We rent survey equipment to farms and agronomists, who fly it themselves after a short briefing and are not gentle with it. We need a folding quadcopter that photographs a field in several colour bands, for crop-health maps.

1. Volume: 120 aircraft a year.
2. Pictures: five bands taken at the same instant, at 475, 560, 668, 717 and 842 nm, each tagged with a position good to a few centimetres. The view tilts in flight from straight down to 20° above the horizon.
3. Endurance: half an hour of flight with a fifth of the charge left, at about 400 W in hover.
4. Mass: 3.2 kg ready to fly, with camera and battery.
5. Transport: packed without tools and with its propellers on, it fits a case of 900 x 350 x 200 mm inside.
6. Safety: no knock or crop stalk may release an arm in flight. A battery that is not fully home must not power the aircraft.
7. Landing: one leg may take 100 N upward on rough ground.
8. Weather: outdoor work in dust, and a shower on the way home.
9. Repair: our workshop changes blades, legs, motors and whole arms with hand tools and no soldering on the airframe. A propeller must not fit the wrong motor.
10. Equipment it must suit: our 22.2 V battery chargers, ground stations on 2.4 GHz and 900 MHz, and USB-C for data.
11. The maker is a small aircraft-equipment firm with machining, sheet-metal, printing, composite and electronics shops. It has outside suppliers for moulding, casting, forging, heat treatment, coating and bought drives.

# The design

**Half an hour against 3.2 kg**

Endurance and mass pull against each other, so I size the rotors and battery first. At 3.67 kg each rotor lifts 9 N. A 410 mm propeller sweeps 0.132 m², and the ideal power is 9^1.5 / √(2 x 1.225 x 0.132) = 47 W, or 190 W for four. If half the electrical power reaches the air, that is 380 W, and about 400 W with the electronics.

Eighteen 21700 cells, six in series and three in parallel, give 22.2 V and 18 x 3.7 x 4.4 = 293 Wh. Four fifths of that lasts 35 minutes. Twelve cells would save 0.41 kg and bring the aircraft near 3.25 kg, but they last only about 28 minutes even at the lower power. A 330 mm propeller packs shorter, but needs about 490 W and ends near 29 minutes. I keep 18 cells and 410 mm, and so miss the mass.

Each motor drives its propeller directly. Hover needs 0.22 N m at 3,150 rpm, and the motor is rated at 0.25 N m. At 380 rpm/V it gives 0.025 N m per ampere, so a phase limit of 18.5 A yields about 0.45 N m. At 4,500 rpm the thrust is 9 x (4,500/3,150)² = 18 N, twice the hover thrust. Four motors then draw 50 A, under the 60 A fuse.

**Which way the arms fold**

Open, the aircraft is about 990 mm wide over the propellers, so the arms must fold. If they folded downward, a rear arm would hang 278 mm below its hinge, and the case is 200 mm high. I use upright hinges and fold all four arms rearward. The front hinge pins stand 94 mm from the centreline and the rear ones 80 mm, so a front arm lies outside the rear hinge. The rear tubes are 18 mm lower, which separates the propeller planes. Packed, with the blades along the arms, the aircraft is about 800 mm long and 300 mm wide.

An upright hinge keeps thrust off the lock. In flight the lock mainly sees the motor's reaction, 0.45 N m, or 43 N at the bolt's nose 10.5 mm from the pin. Since every arm folds rearward and neighbouring rotors turn opposite ways, one pair's reaction always pushes toward folding. I give that to the front pair. The rear arms are pressed onto their stops, but one knock could still draw a plain knob there, so all four arms have the same guarded lock. A fin draws the bolt, but a sprung block between fin and fork stops it until a finger pushes the block 3.5 mm the other way. A stalk can push one way only. Each bolt's nose has a 4° cone, which takes up play and is too shallow to be pushed out against friction.

The worst bending comes from landing, not thrust. A rear foot is 267 mm from its hinge pin, so 100 N gives 26.7 N m, against 5 N m from peak thrust. The 20 x 18 mm carbon tube then bears 100 x 233 / 270 = 86 MPa at its socket, and woven carbon stands roughly 500. A single 4 mm aluminium plate with 16 mm wings would bear over 600 MPa and yield. Two 1.5 mm plates 28 mm apart carry the moment as push and pull instead. Eight standoffs and the milled forks tie them together, and diagonal braces cross their middle windows. The plates are 6061-T6, because clinch nuts and standoffs need a metal that flows.

**Legs that landing closes**

With fixed legs the aircraft stands 226 mm high, too much for the case. The legs therefore fold level and the antennas swing forward, which leaves about 179 mm down to the rear fins. Each leg leans 17° inward and folds outward. On a front leg the ground's push acts 26 mm inboard of the pivot, so 100 N presses the leg onto a metal tail with 2.6 N m. Had it folded inward, a small plastic latch would carry that moment at every landing. As it is, the latch takes only outward drag.

**Five bands in one nose**

A filter wheel takes its bands in turn, and at 5 m/s a tenth of a second is half a metre of ground. I use five lenses with five shutters on one trigger, in a row at 14.5 mm pitch. The row fits an 86 mm housing across the nose and keeps the mass near the tilt axis. At 150 g and 5 mm off axis the imbalance is 0.007 N m, and the gimbal motor gives 0.015 N m continuously. Four dampers of 1 N/mm carry the camera at √(4,000/0.15)/2π = 26 Hz, half the rotors' 52 Hz in hover. The travel is 120°, from straight down to 30° up.

**The battery has to be home or out**

The pack slides in from the tail on four rails until a wide catch springs up round its barb. The bay plug's power blades enter its socket by 6.5 mm, and a separate enable blade by only 4 mm. Two foam cushions push the pack back out if the catch has not shut, so the enable blade parts first. Guide pins and a floating plug keep the pack's weight off the contacts.

**Making 120 a year**

Shells, legs, covers and small levers are sintered in PA12, which needs no tools and allows 1.1 mm walls with posts and hoods in one piece. Forks, knuckles and pods are milled, and their inside corners have cutter radii. The frame plates are cut by laser. Hinge pins, bolts and shafts are turned from 420 stainless, hardened and ground. Only the blades, 960 a year, justify moulds: a thin twisted section has to repeat in weight. Clockwise hubs fit drive pins 12 mm apart and the others 14 mm, so neither seats fully on the wrong motor.

**Wires, assembly and repair**

Every hole that a lead passes also passes its plug. The fork's slot is 13.5 x 8.5 mm, and the arm's power plug 10.2 x 5.2 mm. An arm therefore comes off once four screws have opened its pod, two plugs are drawn and the hinge pin is out. I build the lower plate with its boards, forks and battery bay, then close it with the upper plate and camera, and press the upper dowels into the forks. The arms follow, their harnesses are drawn through, and each pod is shut last. Then come nose cap, hull, cowl and canopy, the pack, and finally the propellers, each on one M4 screw.

**What the brief gets**

- Pictures: five bands at once and the tilt range, met. Position accuracy rests on the satellite receiver and is to be tested. Sunlight is not measured in flight, so a reflectance panel travels in the case and is photographed before take-off.
- Endurance and power: 35 minutes at about 400 W by calculation, to be tested. The lighter pack's 32 leave two to spare on a guessed efficiency, so the test must be flown with that one.
- Mass: missed, at about 3.67 kg. The cells alone are 1.24 kg. Twelve 5 Ah cells, each good for 60 / 2 = 30 A, must replace them, for about 3.25 kg and 28 x 5 / 4.4 = 32 minutes. The lighter load lets case and motors shrink, and these must give up the last 50 g and whatever the other changes add, to be weighed. Six cells fewer also move the centre of mass 0.41 x 106 / 3.25 = 13 mm forward, so pack and bay have to be laid out anew, further aft.
- Case: met, at about 800 x 300 x 179 mm.
- Arm release: missed. A stalk that snags a foot with 50 N can break the lock bolt, as the landing sums below show, and the arm may then fold. The larger bolts must cure that. That no single knock draws a bolt is met by calculation, to be tested. All four locks need two opposed motions. With its block in place a fin has 0.5 mm of play at the toe, which draws the bolt 0.5 x 10.9 / 11.4 = 0.5 mm, and the arm is free only after 3 mm.
- Battery not home: missed. It depends on the cushions beating friction, which is to be tested, and a pack that jams just short of home stays live. A switch on the catch must also break the enable line. Its place, and the height of the catch at which it trips, have to be worked out.
- Landing: 100 N upward is met by calculation, to be tested. Amid its frame screws, 319 mm from the foot, a rear fork pushes on the upper plate with 100 x 319 / 28 = 1,140 N, while two M3 screws hold about 500 N by friction. Alone they would let the joint slip 0.2 mm in its holes and tilt the arm 0.4°. Two 2.5 mm dowels therefore carry that push, in holes reamed with the bare frame screwed together. They bear on the plate with 1,140 / (2 x 2.5 x 1.5) = 152 MPa, and it yields at about 275. The lower plate is pulled as hard, but there only the outer dowel fits closely. Beside the screws' 500 N it bears with 640 / (2.5 x 1.5) = 171 MPa, and the 1.7 mm of plate beyond it is sheared with 640 / (2 x 1.7 x 1.5) = 125 MPa, where about 160 would yield it. A foot snagged sideways is worse: missed. 50 N puts about 1 kN on a front lock bolt and 50 x 267 / 10.5 = 1,270 N on a rear one, more than its 2.6 mm neck can bear. Bolt, notch and fork must be enlarged on all four arms.
- Shower and dust: coated speed controllers, a gutter under the roof seam and drains in the pods, to be tested.
- Repair: met. A whole propeller on the wrong motor: met by calculation. With a narrow foot and 3 mm pins, a clockwise one turned a quarter would stand only 0.5 mm high and could still be screwed down. The hub's foot is therefore 16 mm wide and meets wrong pins at every angle. These hold it 5 mm high, while the screw reaches only 4.3 mm into its thread, so it ends 0.7 mm short. Loose blades: missed. One of the wrong hand still fits a hub, so spare blades come in bags marked with their hand. Each hand needs a root that only its own hub takes.
- Chargers: the voltage suits, and each aircraft comes with a charging lead that fits the pack's blade socket. Radio bands and USB-C: met.

One more weak spot: plain PA12 would feed a cell fire, so the battery's case, cap and cell holders are sintered in a flame-retardant grade. Its rating must hold at walls down to 0.8 mm, which is to be tested.

Four changes are not in the model below yet: the lighter pack with all that shrinks or moves with it, the switch on the catch, the larger lock bolts and the blade roots. All of them hold up release.

design.py (build123d, millimetres) builds the pieces and their assembly, and ends with product, the parts list, where each made piece names the folder of its shop programs. Its other words: bodies: what moves as one, the first standing still; joins: how the copies of a body hold; joints: a tree, each at 0 in the pose drawn; stops: copies that meet at the end of a range; loops: pins that close a linkage; springs: their two ends; cables: drawn only; order: each copy with the way it comes from, and how far; show: about six seconds of the product at work; limbs: a latch, tab or flap that bends as part of its piece; yearly: how many are made in a year; spec: the ratings, loads, sizes and flows of such a product; drives: what moves each axis; tools: tool points with their payload; balances: it walks, flies, swims or balances. Part 1 of 4:

FILE: design.py
"""Folding crop survey quadcopter. The nose points to -y, so the aircraft's left is +x."""
import functools
import math
from collections import namedtuple

from build123d import *


# ---------------------------------------------------------------- Layout
Station = namedtuple("Station", "name pin z heading reach fold")
FRONT = Station("Front", (94, -131), 128, -30, 228, 115)  # hinge pin, tube height, heading, pin to rotor, fold
REAR = Station("Rear", (80, 36), 110, 49, 278, 45)
Arm = namedtuple("Arm", "name station side spin blades_at")
ARMS = [Arm("front left", FRONT, 1, -1, 43), Arm("front right", FRONT, -1, 1, 131),
        Arm("rear left", REAR, 1, 1, 133), Arm("rear right", REAR, -1, -1, 66)]
SIDES = (1, -1)

# ---------------------------------------------------------------- Shell
WALL, SEAM_GAP = 1.1, 0.3
NOSE_Y, CAP_Y, COWL_Y, TAIL_Y = -280, -249.5, -54, 74
SEAM_Z, COWL_SEAM_Z = 136, (141, 133)
# y, crown, then x and z of the roof edge, of the shoulder and of the top of the side wall
CANOPY_ROWS = [(NOSE_Y, 170, (23, 168.5), (55, 138), (58.5, 134)), (-250, 177, (28, 175), (58, 149), (61, 144)),
               (-200, 188, (34, 185), (62, 161), (65, 156)), (-140, 198.5, (36, 195), (64.5, 164), (67, 160)),
               (-95, 202, (36, 198.5), (64.5, 165), (67, 161)), (COWL_Y + 4, 201, (36, 197), (64.5, 165), (67, 161))]
COWL_ROWS = [(COWL_Y, 201, (36, 197), (53, 188), (67, 161)), (TAIL_Y, 184.5, (36, 182), (50, 174), (62, 146))]
FLANK_BULGE, CANOPY_BLEND, NOSE_BLEND = 3, 14, 25
GUTTER_W, GUTTER_DEPTH, GUTTER_T, GUTTER_GAP = 5.5, 3, 1, 0.4
# y, half width, then x and z of the chine, of the ledge and of the keel
HULL_ROWS = [(NOSE_Y, 58.5, (58, 111), (57.5, 92), (56.5, 75)), (-250, 61, (60.5, 111), (59.5, 92), (57.5, 75)),
             (-234, 62.5, (61.5, 111), (60, 92), (57.5, 75)), (-200, 65, (63, 108), (46, 104), (40, 78)),
             (-170, 66.3, (63.5, 107), (46, 104), (40, 78)), (-140, 67, (64, 107), (46, 104), (40, 78)),
             (COWL_Y, 67, (64, 107), (46, 104), (40, 78)), (-15, 65.5, (63, 100), (56, 86), (44, 78)),
             (TAIL_Y, 62, (60, 100), (54, 86), (44, 78))]
HULL_KNEE_Z = 130
CREASE, LIP, LIP_CORNER = (25, -266, 173.5), (25, -273.5, 153), (55, -259, 135)
BROW, CHIN, CORNER_CUT = (-257.5, 120), (-253, 70), ((54, -259), (62, -251))
PANEL_PLAN, PANEL_RISE, PANEL_BEVEL, PANEL_CORNERS = [(18, -255), (27, -233), (30, -230.5), (32.5, -150), (33, COWL_Y), (33, TAIL_Y - 4)], 2.5, 5, (4, 8)
GROOVE_W, GROOVE_DEPTH = 0.8, 0.3
HOOD_W, HOOD_BACK, CHEEK_SEAM = 98, -216, (52, 127)
BAFFLE_Y, BAFFLE_SLOTS, BAFFLE_SLOT, LAMP_WIRE_X = -212.5, (-10, 22), (3, 109), 40  # slots by x, then their width and floor
FAIRING_END, FAIRING_ROOT, FAIRING_PLAY, FAIRING_PEAK = -21, -70, 0.4, (-33, 10)
FAIRING_Z = {"Front": (98.5, 155), "Rear": (84, 138)}
LAMP_AT, LAMP_RECESS, LAMP_SIZE, LAMP_WIRE_Y = (57.5, -229, 120.5), (35, 14), (26, 9, 5), -221
LAMP_WIRE_D, PUCK_WIRE_D = 6.5, 12  # they pass a 2-way Pico-Clasp and a 6-way JST GH plug
SIDE_VENT_AT, SIDE_VENT, SIDE_VENT_HOOK = (-21, 116), (28, 4), (4, 9)
BELLY_VENT_Y, BELLY_VENT = (-170, 36), (34, 3)
HULL_SCREWS = [(s * x, y) for x, y in ((14, -203), (20, -112), (22, -6)) for s in SIDES]
CANOPY_SCREWS = [(s * x, y) for x, y in ((50, -185), (52, -64)) for s in SIDES]
COWL_SCREWS = [(s * x, y) for x, y in ((52, -44), (34.5, 9)) for s in SIDES]
CAP_SCREWS = [(s * 15, -243) for s in SIDES]
POST_D, POST_STEM, POST_FOOT, INSERT_D, INSERT_L, WELL_FLOOR, CAP_LUG_T, DRIVER_HOLE = 8, 6, 9, 4, 4, 2.5, 3, 7
PUCK_AT, PUCK_D, PUCK_H, PUCK_SPLIT, PUCK_FLOOR, PUCK_PAD, PUCK_PCD = (0, -78, 205), 41, 21, 13, 6, 5, 26
RANGER_AT, RANGER_SIZE, RANGER_EARS = (0, -70, 78 + WALL), (26, 18, 12), 17
BUTTON_Y, BUTTON_D, BUTTON_HOLE, BUTTON_L, BUTTON_PAD, DATA_AT = -15, 12, 12.3, 6, (18, 0.5), (0, -126, 78)
ANTENNA_AT, ANTENNA_CANT, ANTENNA_LEAN, ANTENNA_SWING = (54, -148, 90), 25, 23, 45
ANTENNA_L, ANTENNA_W, ANTENNA_T, ANTENNA_WALL, ANTENNA_SPIGOT, PYLON_D, PYLON_WALL, LUG_R, LUG_W, LUG_ARC = 95, 18, 9, 1.6, 8, 21, 4, 6.8, 2.4, 25

# ---------------------------------------------------------------- Frame
PLATE_T, LOWER_TOP, FRAME_GAP, WING_W, WING_ROOT_R, BRACE_W = 1.5, 105, 28, 16, 6, 8
LOWER_Z, UPPER_Z = LOWER_TOP - PLATE_T, LOWER_TOP + FRAME_GAP
UPPER_TOP = UPPER_Z + PLATE_T
M3_CLEAR, M4_CLEAR, PRESS_NUT_D, STUD_L, STANDOFF_D = 3.4, 4.5, 4.2, 6, 5
SMALL_PIN_D, DOWEL_D, DOWEL_PRESS, DOWEL_SLIP = 2, 2.5, 0.02, 0.03  # drive and lever pins, and the dowels that locate forks and tubes
FORK_DOWEL_HOLES = (DOWEL_D + DOWEL_SLIP, 2.6)  # the outer dowel places a fork; the inner one only aims it, and has room for the scatter of their distance
BAY_POSTS, BAY_POST_D, BAY_POST_BORE = [(46, 15), (51, 64)], 8, STANDOFF_D + 0.05
BAY_ARM = [(53.5, 2), (55.5, 69), (47.3, 69), (47.3, 20)]  # both plates run on beside the pack, to the bay's mouth
STANDOFFS = [(s * x, y) for x, y in ((28, -203), (28, -131), *BAY_POSTS) for s in SIDES]
BOARD_T, BOARD_Z = 1.6, LOWER_Z + STUD_L
POWER_AT, POWER_SIZE, POWER_HOLES = (0, -68), (62, 100), (54, 92)
MOTOR_PORT_Y, SIGNAL_PORT_Y, LINK_PORT, LAMP_PORT_X, RADIO_PORT_X = {"Front": 5, "Rear": 31}, {"Front": -8, "Rear": 18}, (0, -9), 19.5, 11
PROCESSOR_AT, PROCESSOR_SIZE, PROCESSOR_HOLES = (0, -168), (42, 56), (35, 49)
CONTROLLER_AT, CONTROLLER_SIZE, CONTROLLER_HOLES = (0, -12), (52, 62), (40, 50)
CONTROLLER_PORTS = {"power": (0, -26), "receiver": (0, -18.5), "telemetry": (-21.5, -12), "rangefinder": (-21.5, 0), "button": (-21.5, 12),
                    "video": (21.5, -12), "processor": (21.5, 0), "battery": (9.5, 27.5)}
RADIO_AT, RADIO_SIZE, RADIO_HOLES = [(s * 22, -165) for s in SIDES], (22, 40, 8), 30
Connector = namedtuple("Connector", "width height length nose grip pins_back pitch hole")
XT60, XT30 = Connector(15.5, 8.2, 18, 7.5, 8, 16.4, 7.2, 2.7), Connector(10.2, 5.2, 15.5, 6, 5, 14.1, 5, 1.9)
GROMMET_WALL, GROMMET_GRIP, SEAL_SQUEEZE = 0.5, 0.1, 0.3
DAMPER_H, DAMPER_NECK, DAMPER_D, DAMPER_LIP, DAMPER_WALL = 10, 6, 11, 8, 0.6

# ---------------------------------------------------------------- Arm hinge: origin on the pin, x along the open arm
FORK_W, FORK_H, LUG_T, FORK_NOSE_R, LUG_CHAMFER = 21, 46, 4.5, 9, 0.8
STOP_X, RECESS_X, RECESS_H, POST_X, BLOCK_X, TAPER_X, TANG_X, TANG_W = -12.5, -19.5, 24.6, -26, -37.5, (-22, -32), -66.5, 10
FORK_SCREWS_X, FORK_DOWELS_X, WIRE_SLOT, WIRE_OFFSET, INSIDE_R = (-45, -59), (-40.5, -63.5), (13.5, 8.5), 4.5, 3  # the slot passes an XT30 plug
PIN_D, PIN_HEAD_D, PIN_HEAD_H, PIN_THREAD_L, PIN_RELIEF, PIN_KEY, RUN_FIT = 5, 8.5, 1.5, 8, 1.5, 2.5, 0.04
PIN_SHOULDER = PIN_HEAD_H - FORK_H + PIN_RELIEF
BUSH_D, BUSH_L, BUSH_FLANGE_D, BUSH_FLANGE_T, PRESS_FIT = 7, 6.5, 11, 0.95, 0.06
BUSH_BORE = PIN_D + PRESS_FIT + RUN_FIT / 2  # pressing it in closes the bore by the interference
BOLT_D, BOLT_L, BOLT_Z, BOLT_NOSE_X, BOLT_TRAVEL, BOLT_FLOOR_X = 5, 23, -15.6, -9, 3.5, -36
BOLT_TIP_D, BOLT_TAPER, NOTCH_RELIEF = 4.4, 4, 0.2  # the cone wedges the arm against its stop, and follows up wear
LOCK_SPRING, LOCK_SPRING_L, BOLT_BORE = (3.4, 0.5), 12, 3.6  # the spring, by outside diameter and wire, sits in the bolt's tail
BOLT_SEAT_X = BOLT_FLOOR_X + LOCK_SPRING_L
LEVER_TOP, LEVER_TIP, LEVER_W, LEVER_POINT = (-29, -11), (-31, -63), 12, 2.5  # the fin: heel and toe by x, its tip by x and z
FINGER_X, FINGER_D, FINGER_NECK, FINGER_W, BOLT_NECK, LEVER_PLAY = -20.5, 3.6, 2.9, 7.4, 2.6, 0.3  # the lever's two fingers stand in a groove of the bolt
LEVER_PIVOT, LEVER_HUB_R, LEVER_EAR_T, LEVER_SLOT_X = (FINGER_X - BOLT_TRAVEL / 2, -26.5), 3, 2.5, (-27.3, -16.2)
LEVER_SWING = round(2 * math.degrees(math.atan2(BOLT_TRAVEL / 2, BOLT_Z - LEVER_PIVOT[1])), 2)
LEVER_SLOT_W, LEVER_SLOT_TOP, LEVER_EAR_Z = FINGER_W + 2 * LEVER_PLAY, BOLT_Z + FINGER_D / 2 + 0.5, LEVER_PIVOT[1] - LEVER_HUB_R
# The lever's catch: a block lies between its toe and the fork until a finger pushes it under a pocket, against the way that the fin opens
BLOCK_AT, BLOCK_W, BLOCK_GAP, BLOCK_TRAVEL, BLOCK_POCKET = (-13.4, -10.8), 6, (0.1, 0.4), 3.5, (-13.6, 2.8)
STRAP_T, STRAP_H, PLUNGER_W, PLUNGER_H, PLUNGER_X = 2.4, 5.2, 4.4, 4.8, (-20.2, -10.3, -8.3)
CATCH_SPRING, CATCH_SPRING_L, PLUNGER_Z = (3.8, 0.35), 8, LEVER_PIVOT[1] - (STRAP_H + PLUNGER_H) / 2
KNUCKLE_H, BARREL_R, STOP_FLAT, NOTCH_FLOOR = 35, 12, 6.5, 7.3
SOCKET_AF, SOCKET_FROM, SOCKET_END, SOCKET_FLOOR, COLLAR_D, COLLAR_L, SOCKET_PAD = 24, 14, 34, 10.5, 23, 2, (23, 1)
EAR_Y, EAR_H, EAR_FROM, CLAMP_AT, SLIT_W = -18.5, 11, 19, (25.5, -15.2), 1
WINDOW_X, WINDOW_H, WINDOW_FLOOR, THROAT_D = 8, 22, -10.3, 16
KNUCKLE_SAW, KNUCKLE_SAW_AT = 32, (27, -23.5)
RING_Z, RING_DEPTH, RING_SAW, RING_END = 14, 0.4, 16, {"Front": 5, "Rear": 70}  # two grooves round the barrel, and the angle at which they run out
TUBE_D, TUBE_BORE, BOND_GAP = 20, 18, 0.1
KEY_IN, KEY_L = 3, 6  # a dowel so far from each socket's floor stands in a slot of the tube and sets the rotor upright

# ---------------------------------------------------------------- Pod and leg: origin on the rotor axis at tube height
POD_D, POD_TOP, POD_BOTTOM, POD_PLATE, POD_WALL, POD_CHAMFER, POD_CHAMFER_ARC = 50, -13, -25, 2, 1.2, 1, 250
POD_END, POD_NECK_X, POD_FACE_X, POD_FLOOR_X = -44, -37, -25, -27
POD_MOUTH = POD_END - COLLAR_L
POD_EAR_W, POD_EAR_Z, POD_CLAMP_AT, POD_SAW, POD_SAW_AT = 12, -19, (-40.5, -15.2), 45, (-50, -25)
GUSSET_X, GUSSET_Y, GUSSET_Z = (-32, -23, -19.5), 18.5, (-3, -7.5)  # the socket flares into the ring, under a sloping top
RISER_X, RISER_W, RISER_TOP, LEAD_R, LEAD_SLOT, PHASE_D = -35, 12.5, -6, 15.5, (6.4, 15), 1.6  # the riser passes an XT30 plug, the slot an MR30
COVER_T, COVER_FLOOR, COVER_SCREW_R, COVER_THREAD, BAND_R, BAND_ARC, BAND_RIB = 2.5, 1, 21.3, 7, 28.5, 86, 4
DRAIN_D, DRAINS = 2.5, [(-31, 7), (-31, -7), (-3, 21), (-3, -21)]
ESC_D, ESC_FLAT_X, ESC_T, ESC_GAP, ESC_POST_D, ESC_POST_Y, ESC_THREAD = 36, -12, 1.6, 3.5, 4.4, 15.8, 4
PAD_SIZE, PAD_T, PAD_Y, PHASE_PLUG, PHASE_PLUG_X, PHASE_PLUG_Y = (10, 8), 1.2, 9.2, (13.4, 5), (-2, 4, 13), -5.3
ARM_PLUG_AT, SIGNAL_SOCKET, SIGNAL_SOCKET_Y, ESC_TOP = (-4, 7.7), (4.5, 5.75, 4.25), -10, POD_TOP - POD_PLATE - ESC_GAP  # XT30 and JST GH
LEG_PIVOT_X, LEG_PIVOT_Z, LEG_LEAN, LEG_TOP, LEG_FOOT, LEG_SEAT, LEG_RIM = 9.4, -40, 17, (15, 16), (13, 13), 8, 0.8
LEG_FOLD = 90 + LEG_LEAN  # outward, so that a landing presses the leg onto its stop
RECESS_W, RECESS_FROM, RECESS_SHARE, LEG_WEB, LEG_BORE, LEG_HOLLOW = 5.5, 20, 0.68, (9.2, 10.8), 6.5, 10.4
LEG_PIN_D, LEG_PIN_L, LEG_PIN_HOLE, FOOT_D, FOOT_H = 4, 14, 3.92, 10, 3
BRACKET_T, BRACKET_FOOT, BRACKET_EYE, BRACKET_NOTCH, BRACKET_CROTCH, BRACKET_HEEL, BRACKET_R = 3.5, 5, 5, (10, 0.3), (-1, 0), (0.5, 4), 4.05
TONGUE_W, TONGUE_PLAY, TAIL_L, TAIL_STOP, TAIL_TIP = 5, 0.25, 18, 3.5, -0.5  # the tongue's tail lies in the leg; its faces are measured outward from the leg's axis
# The leg's latch: its tip, the end of its head and its tail are measured from the pivot
LATCH_X, LATCH_W, LATCH_TAIL_W, LATCH_TIP, LATCH_HEAD, LATCH_TAIL, LATCH_TRAVEL, LATCH_PLAY = (-4.9, -0.3), 8, 4.5, 15, 24, 34, 3.5, (0.15, 0.25)
LATCH_TAPER, LATCH_RESERVE, LATCH_PIN_Z, LATCH_PIN_HOLE, THUMB_SPAN, THUMB_W, THUMB_RIB, THUMB_H = 10, 0.6, -28, 1.95, (22, 32), 10, 3, 2
LEG_SPRING, LEG_SPRING_L, LATCH_LIFT = (3.8, 0.5), 12, LATCH_TIP - LEG_SEAT - 0.2  # the latch goes in from the inner side, so far above its place

# ---------------------------------------------------------------- Motor and propeller: same origin as the pod
MOTOR_PCD, BASE_D, BASE_T, PILOT_D, PILOT_H, BASE_VENT_D = 25, 46, 4, 15, 1, 13
BASE_SEAT_D, BASE_RELIEF, STATOR_SEAT_D = 31, 2, 16.5  # rain runs out under the flange
STATOR_D, STATOR_BORE, STATOR_Z, STATOR_H, SLOTS, COIL_OVER = 41, 15, -1, 8, 24, 1.5
BEARING_604, BEARING_694, BEARING_683 = (4, 12, 4), (4, 11, 4), (3, 7, 3)
BEARING_Z, BASE_TOP, LIP_D, SHAFT_PRESS, BEARING_PRESS, JOURNAL_SLIP, BORE_RELIEF = (-14, 8), 13, 9, 0.03, 0.01, 0.015, 0.2
BELL_D, BELL_BORE, BELL_Z, POLES, MAGNET_BORE = 47, 45.4, (-8.3, 12), 22, 41.6
CONE_D, CONE_TOP_D, CONE_SKIRT, CONE_CHAMFER, CONE_SPIGOT, BELL_GROOVE = 48, 42, 16, 0.4, 2.5, (46.2, 2)
BELL_TOP, SPIDER_D, SPIDER_T, SPIDER_BOSS, SPOKES = 24, 39.6, 2.5, (18, 19), 6
SPIGOT_D, SPIGOT_TOP, SHAFT_MOUTH, SHAFT_THREAD, SHAFT_END, CLIP_Z, CLIP_GROOVE = 7, 27, 1, 6.5, -16, -14.7, (3.2, 0.65)  # the thread begins under a plain mouth
DRIVE_PIN_R = {-1: 6, 1: 7}  # by the way that a rotor spins, so that a propeller seats only on a motor of its own hand
HUB_L, HUB_W, HUB_BAR_Z, HUB_BLOCK, HUB_FOOT, CROSS_L, CROSS_W, CROSS_POST = 37, 13, (26.5, 29), 11.4, 16, 35, 7, 6
BLADE_PIN_R, BLADE_PIN_D, ROOT_W, ROOT_T, ROOT_BLEND, WASHER_T = 12, 4, 12, 4.5, (7, 21), 0.5
HUB_PLATE_T, HUB_PLATE_CHAMFER, HUB_PLATE_SINK, DRIVE_PIN_L, DRIVE_PIN_DEPTH = 4, 0.8, (8.5, 0.8), 10, 5.5  # wrong pins hold a hub so high that its screw misses the thread
BLADE_Z = HUB_BAR_Z[1] + WASHER_T + ROOT_T / 2
HUB_TOP = BLADE_Z + ROOT_T / 2 + WASHER_T
SHOULDER_L, JOURNAL_TOP = HUB_TOP - HUB_BAR_Z[0], BEARING_Z[1] + BEARING_694[2] + WASHER_T
# distance from the blade pin, leading edge, trailing edge, pitch angle, thickness, height of the leading edge
BLADE_ROWS = [(-12, 5.3, -5.3, 0, 3.8, 0), (4, 5.3, -5.3, 0, 3.8, 0), (10, 5.6, -5.6, 4, 4.2, 0.2), (18, 6.5, -7.8, 14, 4.3, 0.9), (29, 8, -16, 21, 3.5, 1.8),
              (45, 12, -24, 22, 2.9, 2.4), (66, 14.5, -28, 19.5, 2.6, 2.4), (90, 14, -26.5, 16.5, 2.3, 1.6),
              (118, 12.5, -22, 13.5, 2, 0.5), (147, 11, -17, 11, 1.7, -0.4), (175, 9.5, -12, 9.5, 1.5, -1.2),
              (186, 8.5, -10, 9, 1.4, -1.5), (191, 6.5, -7.5, 8.5, 1.3, -1.9), (193, 4, -4.5, 8.5, 1.3, -2.3)]
TRAILING_T, CAMBER, BLADE_FOLD, GATE_FLAT_X = 0.85, 0.04, 92, -5.7

# ---------------------------------------------------------------- Camera: origin on the tilt axis, looking to -y
TILT_AT, TILT_UP, TILT_RANGE = (0, -241, 93), 30, 120
CAMERA_W, CAMERA_H, CAMERA_FRONT, CAMERA_BACK, CAMERA_END_T, CAMERA_WALL = 86, 34, -12.5, 7.5, 5.5, 2
LENS_PITCH, LENSES, LENS_D, LENS_FRONT, LENS_THREAD = 14.5, 5, 13.6, -20, 12  # S-mount, M12 x 0.5
BEZEL_SIZE, BEZEL_T, BEZEL_RECESS, BEZEL_STEP, BEZEL_CHAMFER, BEZEL_HOLE, BEZEL_SCREWS = (85, 28), 5, (77, 19), 1, 0.5, 12.5, (58, 23.6)
M2_CLEAR, M2_THREAD, BEZEL_THREAD, BEARING_RELIEF, STUB_THREAD = 2.4, 5.6, 2.8, (5.5, 3.8), 5.5
BAR_H, BAR_BACK, SENSOR_SCREWS, BACK_SCREWS, BACK_T = 18, -2, (43.5, 12.6), (80.5, 20), 1
CAMERA_CABLE_X, CAMERA_SLOT, TILT_BEARING_SEAT = -10, (14, 5), BEARING_683[1] - BEARING_PRESS
YOKE_X, YOKE_T, YOKE_W, YOKE_R, TILT_BELL_D, TILT_BASE_D, TILT_SHAFT_D, TILT_SCREWS = 52, 1.5, 20, 1.5, 24, 20, 4, 11
STUB_FOOT, STUB_SHANK_D, STUB_SHOULDER = (10, 2), 5, (4.2, 1)  # foot and shoulder by diameter and length; a forked ram passes the shank to the bearing's outer ring
BEZEL_POCKET, BEZEL_POCKET_DEPTH = (77, 18), 2.5  # in its back
YOKE_TOP = UPPER_TOP + DAMPER_H + YOKE_T - TILT_AT[2]  # the yoke stands on its dampers, and the upper plate runs through it as a keeper
YOKE_DAMPERS, YOKE_EDGE, YOKE_WINDOW = (60, 28), 6, (44, 26)  # centred over the camera's centre of mass when it looks down

# ---------------------------------------------------------------- Battery: origin amid its front face
PACK_AT, PACK_W, PACK_H, PACK_L, PACK_EDGE, PACK_WALL, PACK_END_T, PACK_CAP_T = (0, 26, 130.5), 90, 73, 160, 6, 1.2, 1.6, 2
RAIL_Z, RAIL_W, RAIL_DEPTH, RAIL_END, RAIL_PLAY, SLIDE_PLAY = (23.5, -19.5), 3.6, 2, 146, 0.2, 0.4
LABEL_Y, LABEL_SIZE, LABEL_DEPTH = 92, (78, 26), 0.3
CELL_D, CELL_L, CELL_PLAY, CELL_PITCH, CELL_ROWS, CELL_COLUMNS = 21.6, 70.2, 0.3, 22.8, 3, 6  # a 21700 cell in its sleeve
HOLDER_T, HOLDER_FLANGE, HOLDER_RIM, HOLDER_LIP, HOLDER_BAR, TAB_W, TAB_T, LINER_T, FUSE_SIZE = 3.2, 8, 1.3, (13, 0.8), 2.5, 14, 0.2, 0.3, (10, 12, 6.5)
SOLDER_TONGUE, TONGUE_REST = (CELL_D / 2 + FUSE_SIZE[0], 19), (18, 12)  # an end tab's tongue and the holder's pad under it, each by its reach from the cell's axis and its height
BLOCK_Y, HOLDER_L, HOLDER_H = (PACK_CAP_T + PACK_L - PACK_END_T) / 2, PACK_L - PACK_CAP_T - PACK_END_T - 0.4, PACK_H - 2 * PACK_WALL - 0.4
PACK_SCREWS = [(s * 40, z) for z in (15, -27) for s in SIDES]
PLUG_Z, PLUG_SIZE, PLUG_EARS, PLUG_BACK, PLUG_EAR_T, PLUG_FLOAT, PLUG_SPIGOT, POLE_X = -8.5, (28, 10), 19, 9, 2, 0.6, 4.6, 7
POWER_BLADE, ENABLE_BLADE, GUIDE_PIN, DATA_X, SOCKET_L, SOCKET_FLANGE = 6.5, 4, 8, 3, 9, 1.5  # how far each enters the socket
BMS_Z, BMS_SIZE, CAP_PANELS = 17, (56, 30, 5), [(17, (70, 30)), (-26, (66, 12))]
BAY_L, BAY_WALL, BULKHEAD_T, OVERTRAVEL, BAY_FLARE, CAP_CHAMFER = 46, 1.5, 2, 0.6, (0.9, 2.4), 1.4
CUSHION_AT, CUSHION_SIZE, CUSHION_SQUEEZE = (36, -11.5), (12, 16, 22), 10.5  # they still beat the friction of rails and contacts when the enable blade leaves its socket
CATCH_W, CATCH_T, CATCH_ROOT, CATCH_HOOK, CATCH_END, CATCH_BITE, CATCH_SWING = 60, 3, 11, 56, 65, 2, 3.4
BARB_SIZE, PADDLE_W, PADDLE_DROP, PADDLE_END, PADDLE_T = (30, 8), 28, 17, 79, 2.6


# ================================================================ Helpers
def polar(r, degrees):
    return r * math.cos(math.radians(degrees)), r * math.sin(math.radians(degrees))


def grid(size, at=(0, 0)):
    """The four corners of a rectangle of holes."""
    return [(at[0] + a * size[0] / 2, at[1] + b * size[1] / 2) for b in SIDES for a in SIDES]


def both_sides(half):
    """A closed outline from its +x half."""
    return [*half, *((-x, y) for x, y in reversed(half) if x)]


def polygon(points):
    """A face through the points, whichever way round they run."""
    area = sum(a[0] * b[1] - b[0] * a[1] for a, b in zip(points, [*points[1:], points[0]]))
    return Face(Wire.make_polygon(points if area > 0 else points[::-1]))


def inset(points, by):
    """A clockwise run of points, moved inward square to each side; its two ends slide along their own normals."""
    ways = [(Vector(*b) - Vector(*a)).normalized() for a, b in zip(points, points[1:])]
    normals = [Vector(w.Y, -w.X) for w in ways]
    pairs = zip([normals[0], *normals], [*normals, normals[-1]])
    return [tuple(Vector(*p) + (a + b) * (by / (1 + a.dot(b))))[:2] for p, (a, b) in zip(points, pairs)]


def tangent_point(point, centre, r, side):
    """Where a line from the point touches a circle."""
    x, y = point[0] - centre[0], point[1] - centre[1]
    return tuple(a + b for a, b in zip(centre, polar(r, math.degrees(math.atan2(y, x) + side * math.acos(r / math.hypot(x, y))))))


def across(y):
    """The plane at y, with x to the right and z up; it faces the nose."""
    return Plane.XZ.offset(-y)


def near(vertices, *points):
    return [min(vertices, key=lambda v: math.dist((v.X, v.Y), p)) for p in points]


def slab(x, y, z):
    """A box between three pairs of bounds."""
    (x0, x1), (y0, y1), (z0, z1) = map(sorted, (x, y, z))
    return Solid.make_box(x1 - x0, y1 - y0, z1 - z0, Plane((x0, y0, z0)))


def rod(d, start, end):
    """A cylinder between two points."""
    way = Vector(end) - Vector(start)
    return Solid.make_cylinder(d / 2, way.length, Plane(start, z_dir=way))


def post(d, at, z0, z1):
    return rod(d, (*at[:2], z0), (*at[:2], z1))


PITCH = {2: 0.4, 2.5: 0.45, 3: 0.5, 4: 0.7}


def tapped(d, start, end):
    """A blind thread, and its core hole, which runs two pitches further."""
    beyond = Vector(end) + (Vector(end) - Vector(start)).normalized() * 2 * PITCH[d]
    return [rod(d, start, end), rod(d - PITCH[d], end, beyond)]


def turned(profile):
    """A solid of revolution about z from (radius, z) points."""
    with BuildPart() as piece:
        with BuildSketch(Plane.XZ):
            add(polygon(profile))
        revolve(axis=Axis.Z)
    return piece.part


def ring(bore, outside, z0, z1):
    return turned([(bore / 2, z0), (outside / 2, z0), (outside / 2, z1), (bore / 2, z1)])


def coil(outside, wire, length):  # a spring's envelope at its fitted length
    return ring(outside - 2 * wire, outside, 0, length)


# ================================================================ Places
def hinge_place(arm):
    at = arm.station
    return Location((arm.side * at.pin[0], at.pin[1], at.z), (0, 0, at.heading if arm.side > 0 else 180 - at.heading))


def knuckle_place(arm):
    return hinge_place(arm) * Rot(0 if arm.side > 0 else 180, 0, 0)


def pod_place(arm):
    return hinge_place(arm) * Pos(arm.station.reach, 0, 0)


def rotor_place(arm):
    return Location(pod_place(arm).position, (0, 0, arm.blades_at))


def blade_places(arm):
    return [rotor_place(arm) * Rot(0, 0, turn) * Pos(BLADE_PIN_R, 0, BLADE_Z) for turn in (0, 180)]


def leg_place(arm):
    return pod_place(arm) * Pos(LEG_PIVOT_X, 0, LEG_PIVOT_Z) * Rot(0, LEG_LEAN, 0)


def pylon_place(side):
    """z points out along the swivel, x down."""
    out, up = polar(1, ANTENNA_CANT)
    return Location(Plane((side * ANTENNA_AT[0], *ANTENNA_AT[1:]), (side * up, 0, -out), (side * out, 0, up)))


def antenna_place(side):
    return pylon_place(side) * Rot(0, 0, -side * ANTENNA_LEAN)


def button_place():
    """Amid the cowl's right flank; z points out."""
    share = (BUTTON_Y - COWL_Y) / (TAIL_Y - COWL_Y)
    (a, b), (c, d) = ([Vector(-x, row[0], z) for x, z in row[3:]] for row in COWL_ROWS)
    high, low = a + (c - a) * share, b + (d - b) * share
    out = (high - low).cross(c + d - a - b).normalized()
    return Location(Plane((high + low) / 2 + out * BUTTON_PAD[1], z_dir=out))


def on_floor_plan(place, x, y=0):
    return tuple((place * Pos(x, y, 0)).position)[:2]


def outlet_place(arm):
    return POWER_PLACE * Pos(arm.side * POWER_SIZE[0] / 2, MOTOR_PORT_Y[arm.station.name], 0) * Rot(0, 0, 90 - 90 * arm.side)


POWER_PLACE = Pos(*POWER_AT, BOARD_Z + BOARD_T)
INLET_PLACE = POWER_PLACE * Pos(0, POWER_SIZE[1] / 2, 0) * Rot(0, 0, 90)
ARM_PLUG_PLACE = Pos(*ARM_PLUG_AT, ESC_TOP - ESC_T) * Rot(0, 180, 0)
CAMERA_PLACE = Location(TILT_AT, (-TILT_UP, 0, 0))
FORK_SCREWS = [on_floor_plan(hinge_place(arm), x) for arm in ARMS for x in FORK_SCREWS_X]
FORK_DOWELS = [on_floor_plan(hinge_place(arm), x) for arm in ARMS for x in FORK_DOWELS_X]
LENS_X = [(k - (LENSES - 1) / 2) * LENS_PITCH for k in range(LENSES)]


# ================================================================ Skin
def roof_section(row, depth, bulge):
    """A section of canopy or cowl, so deep under the skin: crowned roof, flank, shoulder and side wall."""
    y, crown, edge, shoulder, side = row
    _, edge, shoulder, side, foot = inset([(0, crown), edge, shoulder, side, (side[0], HULL_KNEE_Z - 8)], depth)
    flip = lambda p: (-p[0], p[1])
    with BuildSketch(across(y)) as section:
        with BuildLine():
            ThreePointArc(flip(edge), (0, crown - depth), edge)
            for place, way in ((tuple, 1), (flip, -1)):
                if bulge:
                    SagittaArc(place(edge), place(shoulder), way * bulge)
                else:
                    Line(place(edge), place(shoulder))
                Polyline(place(shoulder), place(side), place(foot))
            Line(foot, flip(foot))
        make_face()
        if bulge:
            fillet(near(section.vertices(), edge, flip(edge)), CANOPY_BLEND - depth)
    return section.sketch.face()


@functools.cache
def nose_facets(depth):
    """All that lies ahead of the nose's facets."""
    with BuildPart() as ahead:
        with BuildSketch(Plane.YZ):
            rise = Vector(*CREASE[1:]) - Vector(*LIP[1:])
            line = inset([CHIN, BROW, LIP[1:], tuple(Vector(*LIP[1:]) + rise * 3)[:2]], depth)
            add(polygon([*line, (NOSE_Y - 20, line[-1][1]), (NOSE_Y - 20, line[0][1])]))
        extrude(amount=80, both=True)
        normal = (Vector(LIP) - Vector(CREASE)).cross(Vector(LIP_CORNER) - Vector(CREASE)).normalized()
        a, b = (Vector(*p, SEAM_Z) for p in CORNER_CUT)
        for origin, out in ((Vector(LIP_CORNER), normal), (a, (b - a).cross(Vector(0, 0, 1)).normalized())):
            for side in SIDES:
                flip = lambda v: (side * v.X, v.Y, v.Z)
                with BuildSketch(Plane(flip(origin - out * depth), z_dir=flip(out))):
                    Circle(90)
                extrude(amount=40)
        front = Vector(0, -rise.Y, rise.X)
        for side in SIDES:  # blends between the middle facet and its neighbours
            m, n = front.normalized(), Vector(side * normal.X, normal.Y, normal.Z)
            centre = Vector(side * LIP[0], *LIP[1:]) - (m + n) * (NOSE_BLEND / (1 + m.dot(n)))
            plane = Plane(centre, m, m.cross(n))
            with BuildSketch(plane):
                add(polygon([(0, 0), *(polar(2 * NOSE_BLEND, angle) for angle in (0, m.get_angle(n)))]))
                Circle(NOSE_BLEND - depth, mode=Mode.SUBTRACT)
            extrude(amount=40, both=True)
    return ahead.part


@functools.cache
def canopy_body(depth):
    with BuildPart() as body:
        loft([roof_section(row, depth, FLANK_BULGE) for row in CANOPY_ROWS])
    return body.part


@functools.cache
def cowl_body(depth):
    with BuildPart() as body:
        loft([roof_section(row, depth, 0) for row in COWL_ROWS], ruled=True)
    return body.part


@functools.cache
def hull_body(depth):
    with BuildPart() as body:
        for y, half, chine, ledge, keel in HULL_ROWS:
            with BuildSketch(across(y)):
                add(polygon(both_sides(inset([(half, LIP[2] + 6 + depth), (half, HULL_KNEE_Z), chine, ledge, keel, (0, keel[1])], depth)[:-1])))
        loft(ruled=True)
        add(nose_facets(depth), mode=Mode.SUBTRACT)
    return body.part


def panel_prism(grow):
    with BuildPart() as prism:
        with BuildSketch(Plane.XY.offset(LIP[2])) as plan:
            add(polygon(both_sides(PANEL_PLAN)))
            for end, radius in zip((0, -1), PANEL_CORNERS):
                fillet(plan.vertices().group_by(Axis.Y)[end], radius)
            if grow:
                offset(amount=grow, kind=Kind.INTERSECTION)
        extrude(amount=70)
    return prism.part


def raised_panel(rows, depth):
    """The bevelled centre panel over these rows."""
    with BuildPart() as panel:
        for y, crown, edge, *_ in rows:
            top, half = crown + PANEL_RISE - depth, edge[0] - PANEL_BEVEL - 3
            eave = top - (crown - edge[1]) * (half / edge[0]) ** 2
            with BuildSketch(across(y)):
                with BuildLine():
                    ThreePointArc((-half, eave), (0, top), (half, eave))
                    Polyline((half, eave), (half + 8, eave - 3.6), (half + 8, eave - 20), (-half - 8, eave - 20), (-half - 8, eave - 3.6), (-half, eave))
                make_face()
        loft(ruled=len(rows) == 2)
        add(panel_prism(-depth * 1.5), mode=Mode.INTERSECT)
    return panel.part


def fairing(arm, depth):
    """The hood round a fork's neck, so deep under its skin."""
    low, high = (z - arm.station.z for z in FAIRING_Z[arm.station.name])
    half = FORK_W / 2 + FAIRING_PLAY + WALL - depth
    with BuildPart() as hood:
        add(slab((FAIRING_ROOT, FAIRING_END - depth), (-half, half), (low + depth, high - depth)))
        if not depth:
            edges = hood.edges().filter_by(Axis.X).group_by(Axis.Z)
            chamfer(edges[0] + edges[-1] + hood.edges().filter_by(Axis.Y).group_by(Axis.X)[-1], 1.2)
    return hood.part.moved(hinge_place(arm))


def fairing_peak(arm):
    """The hipped gusset that rises from a front hood to the canopy's shoulder."""
    (apex, rise), top, half = FAIRING_PEAK, FAIRING_Z["Front"][1] - FRONT.z, FORK_W / 2 + FAIRING_PLAY
    with BuildPart() as peak:
        for z, end, y in ((top, FAIRING_END - WALL, half), (top + rise, apex, 1)):
            with BuildSketch(Plane.XY.offset(z)):
                add(polygon([(apex - 12, -y), (end, -y), (end, y), (apex - 12, y)]))
        loft()
    return peak.part.moved(hinge_place(arm))


def fork_passage(arm):
    half, high = FORK_W / 2 + FAIRING_PLAY - 0.1, FORK_H / 2 + SEAM_GAP
    return slab((POST_X, 20), (-half, half), (-high, high)).moved(hinge_place(arm))


@functools.cache
def above_seam(gap):
    """All that lies over the seam between hull and covers, lifted by the gap."""
    with BuildPart() as room:
        with BuildSketch(Plane.YZ):
            step = COWL_Y + SEAM_GAP / 2 - gap
            add(polygon([(NOSE_Y - 5, SEAM_Z + gap), (step, SEAM_Z + gap), (step, COWL_SEAM_Z[0] + gap),
                         (TAIL_Y + 5, COWL_SEAM_Z[1] + gap), (TAIL_Y + 5, 240), (NOSE_Y - 5, 240)]))
        extrude(amount=100, both=True)
        with BuildSketch(across(CAP_Y - 3)) as lip:
            add(polygon(both_sides([(LIP[0], LIP[2] + gap), (LIP_CORNER[0], SEAM_Z + gap), (LIP_CORNER[0], HULL_KNEE_Z)])))
            fillet(lip.vertices().group_by(Axis.Y)[-1], NOSE_BLEND)
        extrude(amount=40, mode=Mode.SUBTRACT)
        for arm in ARMS[2:]:
            half = FORK_W / 2 + FAIRING_PLAY + WALL + 0.5 - gap
            add(slab((FAIRING_ROOT, 0), (-half, half), (FORK_H / 2 + gap, 60)).moved(hinge_place(arm)))
    return room.part


def cover_posts(places, body):
    """Posts from the upper plate to a cover's roof; the foot of each is bored for an insert."""
    foot, stem, bore = POST_D / 2, POST_STEM / 2, M3_CLEAR / 2
    shape = turned([(0, POST_FOOT - 2), (bore, POST_FOOT - 2), (bore, INSERT_L), (INSERT_D / 2, INSERT_L), (INSERT_D / 2, 0), (foot, 0), (foot, POST_FOOT - 2), (stem, POST_FOOT + 2), (stem, 80), (0, 80)])
    return [shape.moved(Pos(*at, UPPER_TOP)) & body for at in places]


def make_canopy():
    with BuildPart() as canopy:
        add(canopy_body(0))
        add(panel_prism(GROOVE_W) - canopy_body(GROOVE_DEPTH), mode=Mode.SUBTRACT)
        for side in SIDES:  # the nose cap's seam runs on up to the shoulder
            add(slab((side * 50, side * 70), (CAP_Y - GROOVE_W, CAP_Y), (SEAM_Z, CANOPY_ROWS[1][3][1] - 1)) - canopy_body(GROOVE_DEPTH), mode=Mode.SUBTRACT)
        add(raised_panel(CANOPY_ROWS, 0))
        add(nose_facets(0), mode=Mode.SUBTRACT)
        add([hood for arm in ARMS[:2] for hood in (fairing(arm, 0), fairing_peak(arm))])
        add(post(PUCK_D - 1, PUCK_AT, PUCK_AT[2] - PUCK_PAD, PUCK_AT[2]))
        add(canopy_body(WALL) - nose_facets(WALL), mode=Mode.SUBTRACT)
        add(raised_panel(CANOPY_ROWS, WALL), mode=Mode.SUBTRACT)
        add([cut for arm in ARMS[:2] for cut in (fairing(arm, WALL), fork_passage(arm))], mode=Mode.SUBTRACT)
        add(above_seam(SEAM_GAP), mode=Mode.INTERSECT)
        split(bisect_by=across(COWL_Y - SEAM_GAP), keep=Keep.TOP)
        add(post(PUCK_D - 6, PUCK_AT, PUCK_AT[2] - PUCK_PAD, PUCK_AT[2] - 0.2))
        with BuildSketch(Plane(PUCK_AT)):
            Circle(PUCK_WIRE_D / 2)
            with PolarLocations(PUCK_PCD / 2, 3, 90):
                Circle(1.3)
        extrude(amount=-PUCK_PAD - 1, mode=Mode.SUBTRACT)
        add(cover_posts(CANOPY_SCREWS, canopy_body(WALL / 2)))
    return canopy.part


def pack_outline(grow):
    """The battery's section, with rounded edges."""
    with BuildSketch() as outline:
        RectangleRounded(PACK_W + 2 * grow, PACK_H + 2 * grow, PACK_EDGE + grow)
    return outline.sketch


def tail_opening():
    with BuildPart() as opening:
        with BuildSketch(across(TAIL_Y + 1)):
            with Locations((0, PACK_AT[2])):
                add(pack_outline(SLIDE_PLAY + BAY_WALL + 0.4))
            with Locations((0, PACK_AT[2] - PACK_H / 2 - 4)):
                RectangleRounded(CATCH_W + 4, 14, 2)
        extrude(amount=6)
    return opening.part


def canopy_plug(depth, front, back):
    """The canopy's rear section, so deep under its skin, between two values of y."""
    with BuildPart() as plug:
        extrude(roof_section((back, *CANOPY_ROWS[-1][1:]), depth, FLANK_BULGE), amount=back - front, dir=(0, -1, 0))
    return plug.part


def gutter():
    """A trough under the seam between canopy and cowl, which leads rain down both sides, clear of the boards."""
    front = COWL_Y - GUTTER_W
    with BuildPart() as trough:
        add([canopy_plug(WALL + GUTTER_GAP, front, front + GUTTER_T), canopy_plug(GUTTER_DEPTH, front, COWL_Y + WALL)])
        split(bisect_by=Plane.XY.offset(COWL_SEAM_Z[0] + 1), keep=Keep.TOP)
    return trough.part


def make_cowl():
    on_flank = lambda d, z0, z1: post(d, (0, 0), z0, z1).moved(button_place())
    with BuildPart() as cowl:
        add(cowl_body(0))
        add(panel_prism(GROOVE_W) - cowl_body(GROOVE_DEPTH), mode=Mode.SUBTRACT)
        add(raised_panel(COWL_ROWS, 0))
        add([gutter(), *(fairing(arm, 0) for arm in ARMS[2:])])
        between_walls = slab((-90, 90), (COWL_Y + WALL, TAIL_Y - WALL), (60, 220))
        add([cowl_body(WALL) & between_walls, raised_panel(COWL_ROWS, WALL) & between_walls, canopy_plug(GUTTER_DEPTH + GUTTER_T, COWL_Y - GUTTER_W, COWL_Y + WALL)], mode=Mode.SUBTRACT)
        add([cut for arm in ARMS[2:] for cut in (fairing(arm, WALL), fork_passage(arm))], mode=Mode.SUBTRACT)
        add(tail_opening(), mode=Mode.SUBTRACT)
        add(above_seam(SEAM_GAP), mode=Mode.INTERSECT)
        add(cover_posts(COWL_SCREWS, cowl_body(WALL / 2)))
        add(on_flank(BUTTON_PAD[0], -WALL - 2 * BUTTON_PAD[1], 0))  # a flat seat for the arming button
        add(on_flank(BUTTON_HOLE, -BUTTON_L, 1), mode=Mode.SUBTRACT)
    return cowl.part


def hood_opening():
    with BuildPart() as opening:
        with BuildSketch(across(HOOD_BACK)):
            with Locations((0, BROW[1] - 40)):
                RectangleRounded(HOOD_W, 80, 3)
        extrude(amount=70)
    return opening.part


def make_nose_cap():
    with BuildPart() as cap:
        add(hull_body(0))
        add([hull_body(WALL), above_seam(0), hood_opening()], mode=Mode.SUBTRACT)
        split(bisect_by=across(CAP_Y - SEAM_GAP), keep=Keep.TOP)
        for side in SIDES:  # a seam runs across each corner and down the cheek
            x, z = CHEEK_SEAM
            for wide, low in ((HULL_ROWS[1][1] - x, z - GROOVE_W), (GROOVE_W, CHIN[1])):
                add(slab((side * x, side * (x + wide)), (NOSE_Y, CAP_Y), (low, z)) - hull_body(GROOVE_DEPTH), mode=Mode.SUBTRACT)
        for x, y in CAP_SCREWS:  # lugs on the upper plate
            add(slab((x - 5, x + 5), (NOSE_Y, y + 4.5), (UPPER_TOP, UPPER_TOP + CAP_LUG_T)) & hull_body(WALL / 2))
            add(slab((x - 1, x + 1), (NOSE_Y, y - 5), (UPPER_TOP + 1, UPPER_TOP + 5.5)) & hull_body(WALL / 2))
            add(post(M3_CLEAR, (x, y), UPPER_Z, UPPER_TOP + 5), mode=Mode.SUBTRACT)
    return cap.part


def lamp_pocket(side, grow):
    with BuildPart() as pocket:
        with BuildSketch(Plane((side * (LAMP_AT[0] - grow), *LAMP_AT[1:]), (0, 1, 0), (side, 0, 0))):
            RectangleRounded(LAMP_RECESS[0] + 2 * grow, LAMP_RECESS[1] + 2 * grow, 2 + grow)
        extrude(amount=15)
    return pocket.part


def hull_tongue(side):
    """A lip that stands inside the canopy's rim."""
    rim = [(side * half, y) for y, half, *_ in HULL_ROWS if -240 < y <= COWL_Y]
    rim[-1] = (rim[-1][0], COWL_Y - 2)
    band = lambda a, b: polygon([*((x - side * a, y) for x, y in rim), *((x - side * b, y) for x, y in reversed(rim))])
    with BuildPart() as tongue:
        for outer, z0, z1 in ((WALL / 2, SEAM_Z - 3, SEAM_Z - 0.5), (WALL + 0.5, SEAM_Z - 1, SEAM_Z + 3)):
            with BuildSketch(Plane.XY.offset(z0)):
                add(band(outer, WALL + 1.6))
            extrude(amount=z1 - z0)
    return tongue.part

def make_hull():
    belly = HULL_ROWS[-1][-1][1]
    ears = [(RANGER_AT[0] + side * RANGER_EARS, RANGER_AT[1]) for side in SIDES]
    on_pylons = lambda d, z0, z1: [post(d, (0, 0), z0, z1).moved(pylon_place(side)) for side in SIDES]
    with BuildPart() as hull:
        add([hull_body(0), *(fairing(arm, 0) for arm in ARMS), *on_pylons(PYLON_D, -16, 0)])
        add([hull_body(WALL) - slab((-90, 90), (TAIL_Y - WALL, TAIL_Y + 5), (60, 220)), *on_pylons(PYLON_D - 3, -20, -PYLON_WALL)], mode=Mode.SUBTRACT)
        add(above_seam(0), mode=Mode.SUBTRACT)
        split(bisect_by=across(CAP_Y), keep=Keep.BOTTOM)
        # Lips, lamp pockets, the bulkhead behind the camera and screw posts
        inside = [slab((-70, 70), (BAFFLE_Y, BAFFLE_Y + WALL), (70, UPPER_Z - 0.5)), *(lamp_pocket(side, WALL) for side in SIDES)]
        add([*(hull_tongue(side) for side in SIDES), *(part & hull_body(WALL / 2) for part in inside), *on_pylons(PYLON_D - 1, -PYLON_WALL, -0.5),
             *(post(9.6, at, belly + 0.5, LOWER_Z) for at in HULL_SCREWS), *(post(6, at, belly + 0.5, RANGER_AT[2] + 6) for at in ears)])
        lever_notch = slab((LEVER_TOP[0] - 4.5, 0), (-6.8, 6.8), (-FORK_H / 2 - 10, -FORK_H / 2 + 1))
        add([cut for arm in ARMS for cut in (fairing(arm, WALL), fork_passage(arm), lever_notch.moved(hinge_place(arm)))], mode=Mode.SUBTRACT)
        add([*(slab((x - BAFFLE_SLOT[0] / 2, x + BAFFLE_SLOT[0] / 2), (BAFFLE_Y, BAFFLE_Y + WALL), (BAFFLE_SLOT[1], UPPER_Z)) for x in BAFFLE_SLOTS),
             *(rod(LAMP_WIRE_D, (side * LAMP_WIRE_X, BAFFLE_Y, LAMP_AT[2]), (side * LAMP_WIRE_X, BAFFLE_Y + WALL, LAMP_AT[2])) for side in SIDES)], mode=Mode.SUBTRACT)
        add([hood_opening(), tail_opening(), *(lamp_pocket(side, 0) for side in SIDES), *on_pylons(ANTENNA_SPIGOT + 0.3, -10, 1),
             *(rod(LAMP_WIRE_D, (side * 50, LAMP_WIRE_Y, LAMP_AT[2]), (side * 60, LAMP_WIRE_Y, LAMP_AT[2])) for side in SIDES),
             *(post(DRIVER_HOLE, at, belly - 1, LOWER_Z - WELL_FLOOR) for at in HULL_SCREWS), *(post(M3_CLEAR, at, belly, LOWER_Z + 1) for at in HULL_SCREWS),
             *(post(DRIVER_HOLE, at, belly - 1, LOWER_Z + 8) for at in [*CANOPY_SCREWS, *COWL_SCREWS]),
             *(post(1.8, at, RANGER_AT[2], RANGER_AT[2] + 6) for at in ears)], mode=Mode.SUBTRACT)
        for side in SIDES:  # tracks for the antennas' stop lugs
            with BuildSketch(Plane(pylon_place(side))):
                swing = ANTENNA_SWING + LUG_ARC - math.degrees(0.2 / LUG_R)
                SlotArc(Edge.make_circle(LUG_R, start_angle=-swing, end_angle=swing), LUG_W + 0.4, rotation=-side * ANTENNA_LEAN)
        extrude(amount=-2.3, mode=Mode.SUBTRACT)
        for arm in ARMS[2:]:  # vents in the flanks and in the rear hoods
            with BuildSketch(Plane(hinge_place(arm) * Pos(-27.5, 0, 0) * Rot(arm.side * 90, 0, 90))):
                SlotOverall(*SIDE_VENT)
            with BuildSketch(Plane((arm.side * 55, *SIDE_VENT_AT), (0, 0, 1), (arm.side, 0, 0))):
                with BuildLine() as spine:
                    top, (down, ahead) = (SIDE_VENT[0] - SIDE_VENT[1]) / 2, SIDE_VENT_HOOK
                    FilletPolyline((top, 0), (-top, 0), (-top - down, arm.side * ahead), radius=SIDE_VENT[1] + 2)
                SlotArc(spine.wire(), SIDE_VENT[1])
        extrude(amount=FORK_W, mode=Mode.SUBTRACT)
        with BuildSketch(Plane.XY.offset(belly - 1)):
            with Locations(RANGER_AT[:2]):
                SlotOverall(22, 11)
            with Locations(DATA_AT[:2]):
                Circle(BUTTON_HOLE / 2)
            with Locations(*((0, y) for y in BELLY_VENT_Y)), GridLocations(8, 0, 5, 1):
                SlotOverall(*BELLY_VENT, rotation=90)
        extrude(amount=WALL + 2, mode=Mode.SUBTRACT)
    return hull.part


def make_puck_base():
    r = PUCK_D / 2
    with BuildPart() as base:
        add(turned([(PUCK_WIRE_D / 2, 0), (r + 0.5, 0), (r + 0.5, 1.5), (r - 0.7, 2.7), (r - 0.7, 8), (r, 8.7), (r, PUCK_SPLIT - 0.7), (r - 0.7, PUCK_SPLIT),
                    (r - 1.4, PUCK_SPLIT), (r - 1.4, PUCK_SPLIT + 2), (r - 2.6, PUCK_SPLIT + 2), (r - 2.6, 2), (PUCK_WIRE_D / 2, 2)]))
        with PolarLocations(PUCK_PCD / 2, 3, 90):
            add(post(6, (0, 0), 1, PUCK_FLOOR))
            add(post(1.8, (0, 0), 0, PUCK_FLOOR - 1), mode=Mode.SUBTRACT)
    return base.part


def make_puck_cap():
    r = PUCK_D / 2
    with BuildPart() as cap:
        add(turned([(0, PUCK_H), (r, PUCK_H), (r, PUCK_SPLIT), (r - 1.25, PUCK_SPLIT), (r - 1.25, PUCK_H - 2.5), (r - 2.5, PUCK_H - WALL), (0, PUCK_H - WALL)]))
        fillet(cap.edges().filter_by(GeomType.CIRCLE).sort_by(Axis.Z)[-1], 2)
    return cap.part


def make_antenna_sleeve():
    """x runs down the blade, z along the swivel."""
    with BuildPart() as sleeve:
        with BuildSketch() as outline:
            with Locations((ANTENNA_L / 2, 0)):
                Rectangle(ANTENNA_L, ANTENNA_W)
            fillet(outline.vertices().group_by(Axis.X)[-1], 4)
            Circle(ANTENNA_W / 2)
        extrude(amount=ANTENNA_T)
        fillet(sleeve.edges().group_by(Axis.Z)[-1] + sleeve.edges().group_by(Axis.Z)[0], 1)
        add(post(ANTENNA_SPIGOT, (0, 0), -PYLON_WALL - 4, 0))
        chamfer(sleeve.edges().sort_by(Axis.Z)[0], 0.6)
        with BuildSketch():  # stop lug
            SlotArc(Edge.make_circle(LUG_R, start_angle=-LUG_ARC, end_angle=LUG_ARC), LUG_W)
        extrude(amount=-2)
        add([slab((-12, ANTENNA_L - 3), (-5.5, 5.5), (ANTENNA_WALL, ANTENNA_T - ANTENNA_WALL)), post(4, (0, 0), -10, 4)], mode=Mode.SUBTRACT)  # radiator's slot
        for side in SIDES:
            with BuildSketch(Plane((ANTENNA_L / 2 + 3, side * ANTENNA_W / 2, ANTENNA_T / 2), (1, 0, 0), (0, side, 0))):
                SlotOverall(ANTENNA_L - 18, 5)
            extrude(amount=-1.5, mode=Mode.SUBTRACT)
    return sleeve.part


# ================================================================ Frame
def plate_outline(half_outline):
    """A frame plate's spine, with a wing along each fork."""
    spine = polygon(both_sides(half_outline))
    with BuildSketch() as outline:
        add(spine)
        for arm in ARMS:
            a, b = (Vector(*on_floor_plan(hinge_place(arm), x)) for x in (FORK_SCREWS_X[0] - 0.5, TANG_X - 14))
            SlotCenterPoint((a + b) / 2, a, WING_W)
        corners = [(v.X, v.Y) for v in outline.vertices() if spine.outer_wire().distance_to(v) < 0.01]
        front_roots = [(x, y) for x, y in corners if y < POWER_AT[1] and all(math.dist((abs(x), y), p) > 0.01 for p in half_outline)]
        fillet(near(outline.vertices(), *front_roots), WING_ROOT_R)
        fillet(near(outline.vertices(), *(p for p in corners if p not in front_roots)), 3)
    return outline.sketch


def braced_window(at, size):
    """Four triangles between two diagonal braces, which take the frame's twist as shear."""
    with BuildSketch() as window:
        with Locations(at):
            Rectangle(*size)
            for side in SIDES:
                Rectangle(2 * max(size), BRACE_W, rotation=side * math.degrees(math.atan2(size[1], size[0])), mode=Mode.SUBTRACT)
        fillet(window.vertices(), 3)
    return window.sketch


def make_lower_plate():
    with BuildPart() as plate:
        with BuildSketch():
            add(plate_outline([(33, -209), (33, -120), (35, -100), (35, -15), *BAY_ARM]))
            for places, d in (([*FORK_SCREWS, *STANDOFFS], M3_CLEAR), *((FORK_DOWELS[k::2], d) for k, d in enumerate(FORK_DOWEL_HOLES)),
                              ([*HULL_SCREWS, *grid(POWER_HOLES, POWER_AT), *grid(PROCESSOR_HOLES, PROCESSOR_AT)], PRESS_NUT_D)):
                with Locations(*places):
                    Circle(d / 2, mode=Mode.SUBTRACT)
            for at, size in (((0, -168), (54, 38)), ((0, -197), (18, 12)), ((0, -121), (28, 36)), ((0, -1), (32, 32)), ((0, 8), (78, 12))):
                with Locations(at):
                    RectangleRounded(*size, 5, mode=Mode.SUBTRACT)
            add(braced_window((0, -60), (54, 70)), mode=Mode.SUBTRACT)
        extrude(amount=PLATE_T)
    return plate.part


def make_upper_plate():
    dampers = [*grid(CONTROLLER_HOLES, CONTROLLER_AT), *grid(YOKE_DAMPERS, TILT_AT)]
    radio_screws = [(x, y + side * RADIO_HOLES / 2) for x, y in RADIO_AT for side in SIDES]
    nose = TILT_AT[1] - YOKE_DAMPERS[1] / 2 - 5.5
    with BuildPart() as plate:
        with BuildSketch():
            add(plate_outline([(19, -249), (24, nose), (36, nose), (36, -202), (55, -190), (55, -180), (34, -168), (34, -125), (37, -80), (57, -69), (57, -39), (37, -29), (37, -15), *BAY_ARM]))
            for places, d in (([*FORK_SCREWS, *STANDOFFS, *CANOPY_SCREWS, *COWL_SCREWS, *radio_screws], M3_CLEAR), (CAP_SCREWS, PRESS_NUT_D), (dampers, DAMPER_NECK), (FORK_DOWELS, FORK_DOWEL_HOLES[0])):  # the dowels' holes are reamed together with the forks'
                with Locations(*places):
                    Circle(d / 2, mode=Mode.SUBTRACT)
            for at, size in (((0, -214), (44, 44)), ((0, -165), (32, 46)), ((0, -117), (44, 40)), ((0, -11.5), (50, 37)),
                             *(((side * 24, -165), (10.5, 20)) for side in SIDES), *(((side * 41, -57), (11, 22)) for side in SIDES)):
                with Locations(at):
                    RectangleRounded(*size, 5, mode=Mode.SUBTRACT)
            add(braced_window((0, -67.5), (56, 47)), mode=Mode.SUBTRACT)
        extrude(amount=PLATE_T)
    return plate.part


def bare_board(size, holes, hole_d):
    with BuildPart() as board:
        with BuildSketch():
            RectangleRounded(*size, 3)
            with Locations(*grid(holes)):
                Circle(hole_d / 2, mode=Mode.SUBTRACT)
        extrude(amount=BOARD_T)
    return board.part


def make_power_board():
    with BuildPart() as board:
        add(bare_board(POWER_SIZE, POWER_HOLES, 3.2))
        for xt, place in ((XT60, INLET_PLACE), *((XT30, outlet_place(arm)) for arm in ARMS)):
            with Locations(*(on_floor_plan(POWER_PLACE.inverse() * place, -xt.pins_back, side * xt.pitch / 2) for side in SIDES)):
                Hole(xt.hole / 2)
    return board.part


def make_flight_controller():
    return bare_board(CONTROLLER_SIZE, CONTROLLER_HOLES, DAMPER_NECK)


# ================================================================ Arm hinge
def root_span(station):
    """Where the two frame plates lie, in the hinge's own heights."""
    return LOWER_TOP - station.z, UPPER_Z - station.z


def wire_height(station):
    return math.copysign(WIRE_OFFSET, sum(root_span(station)))
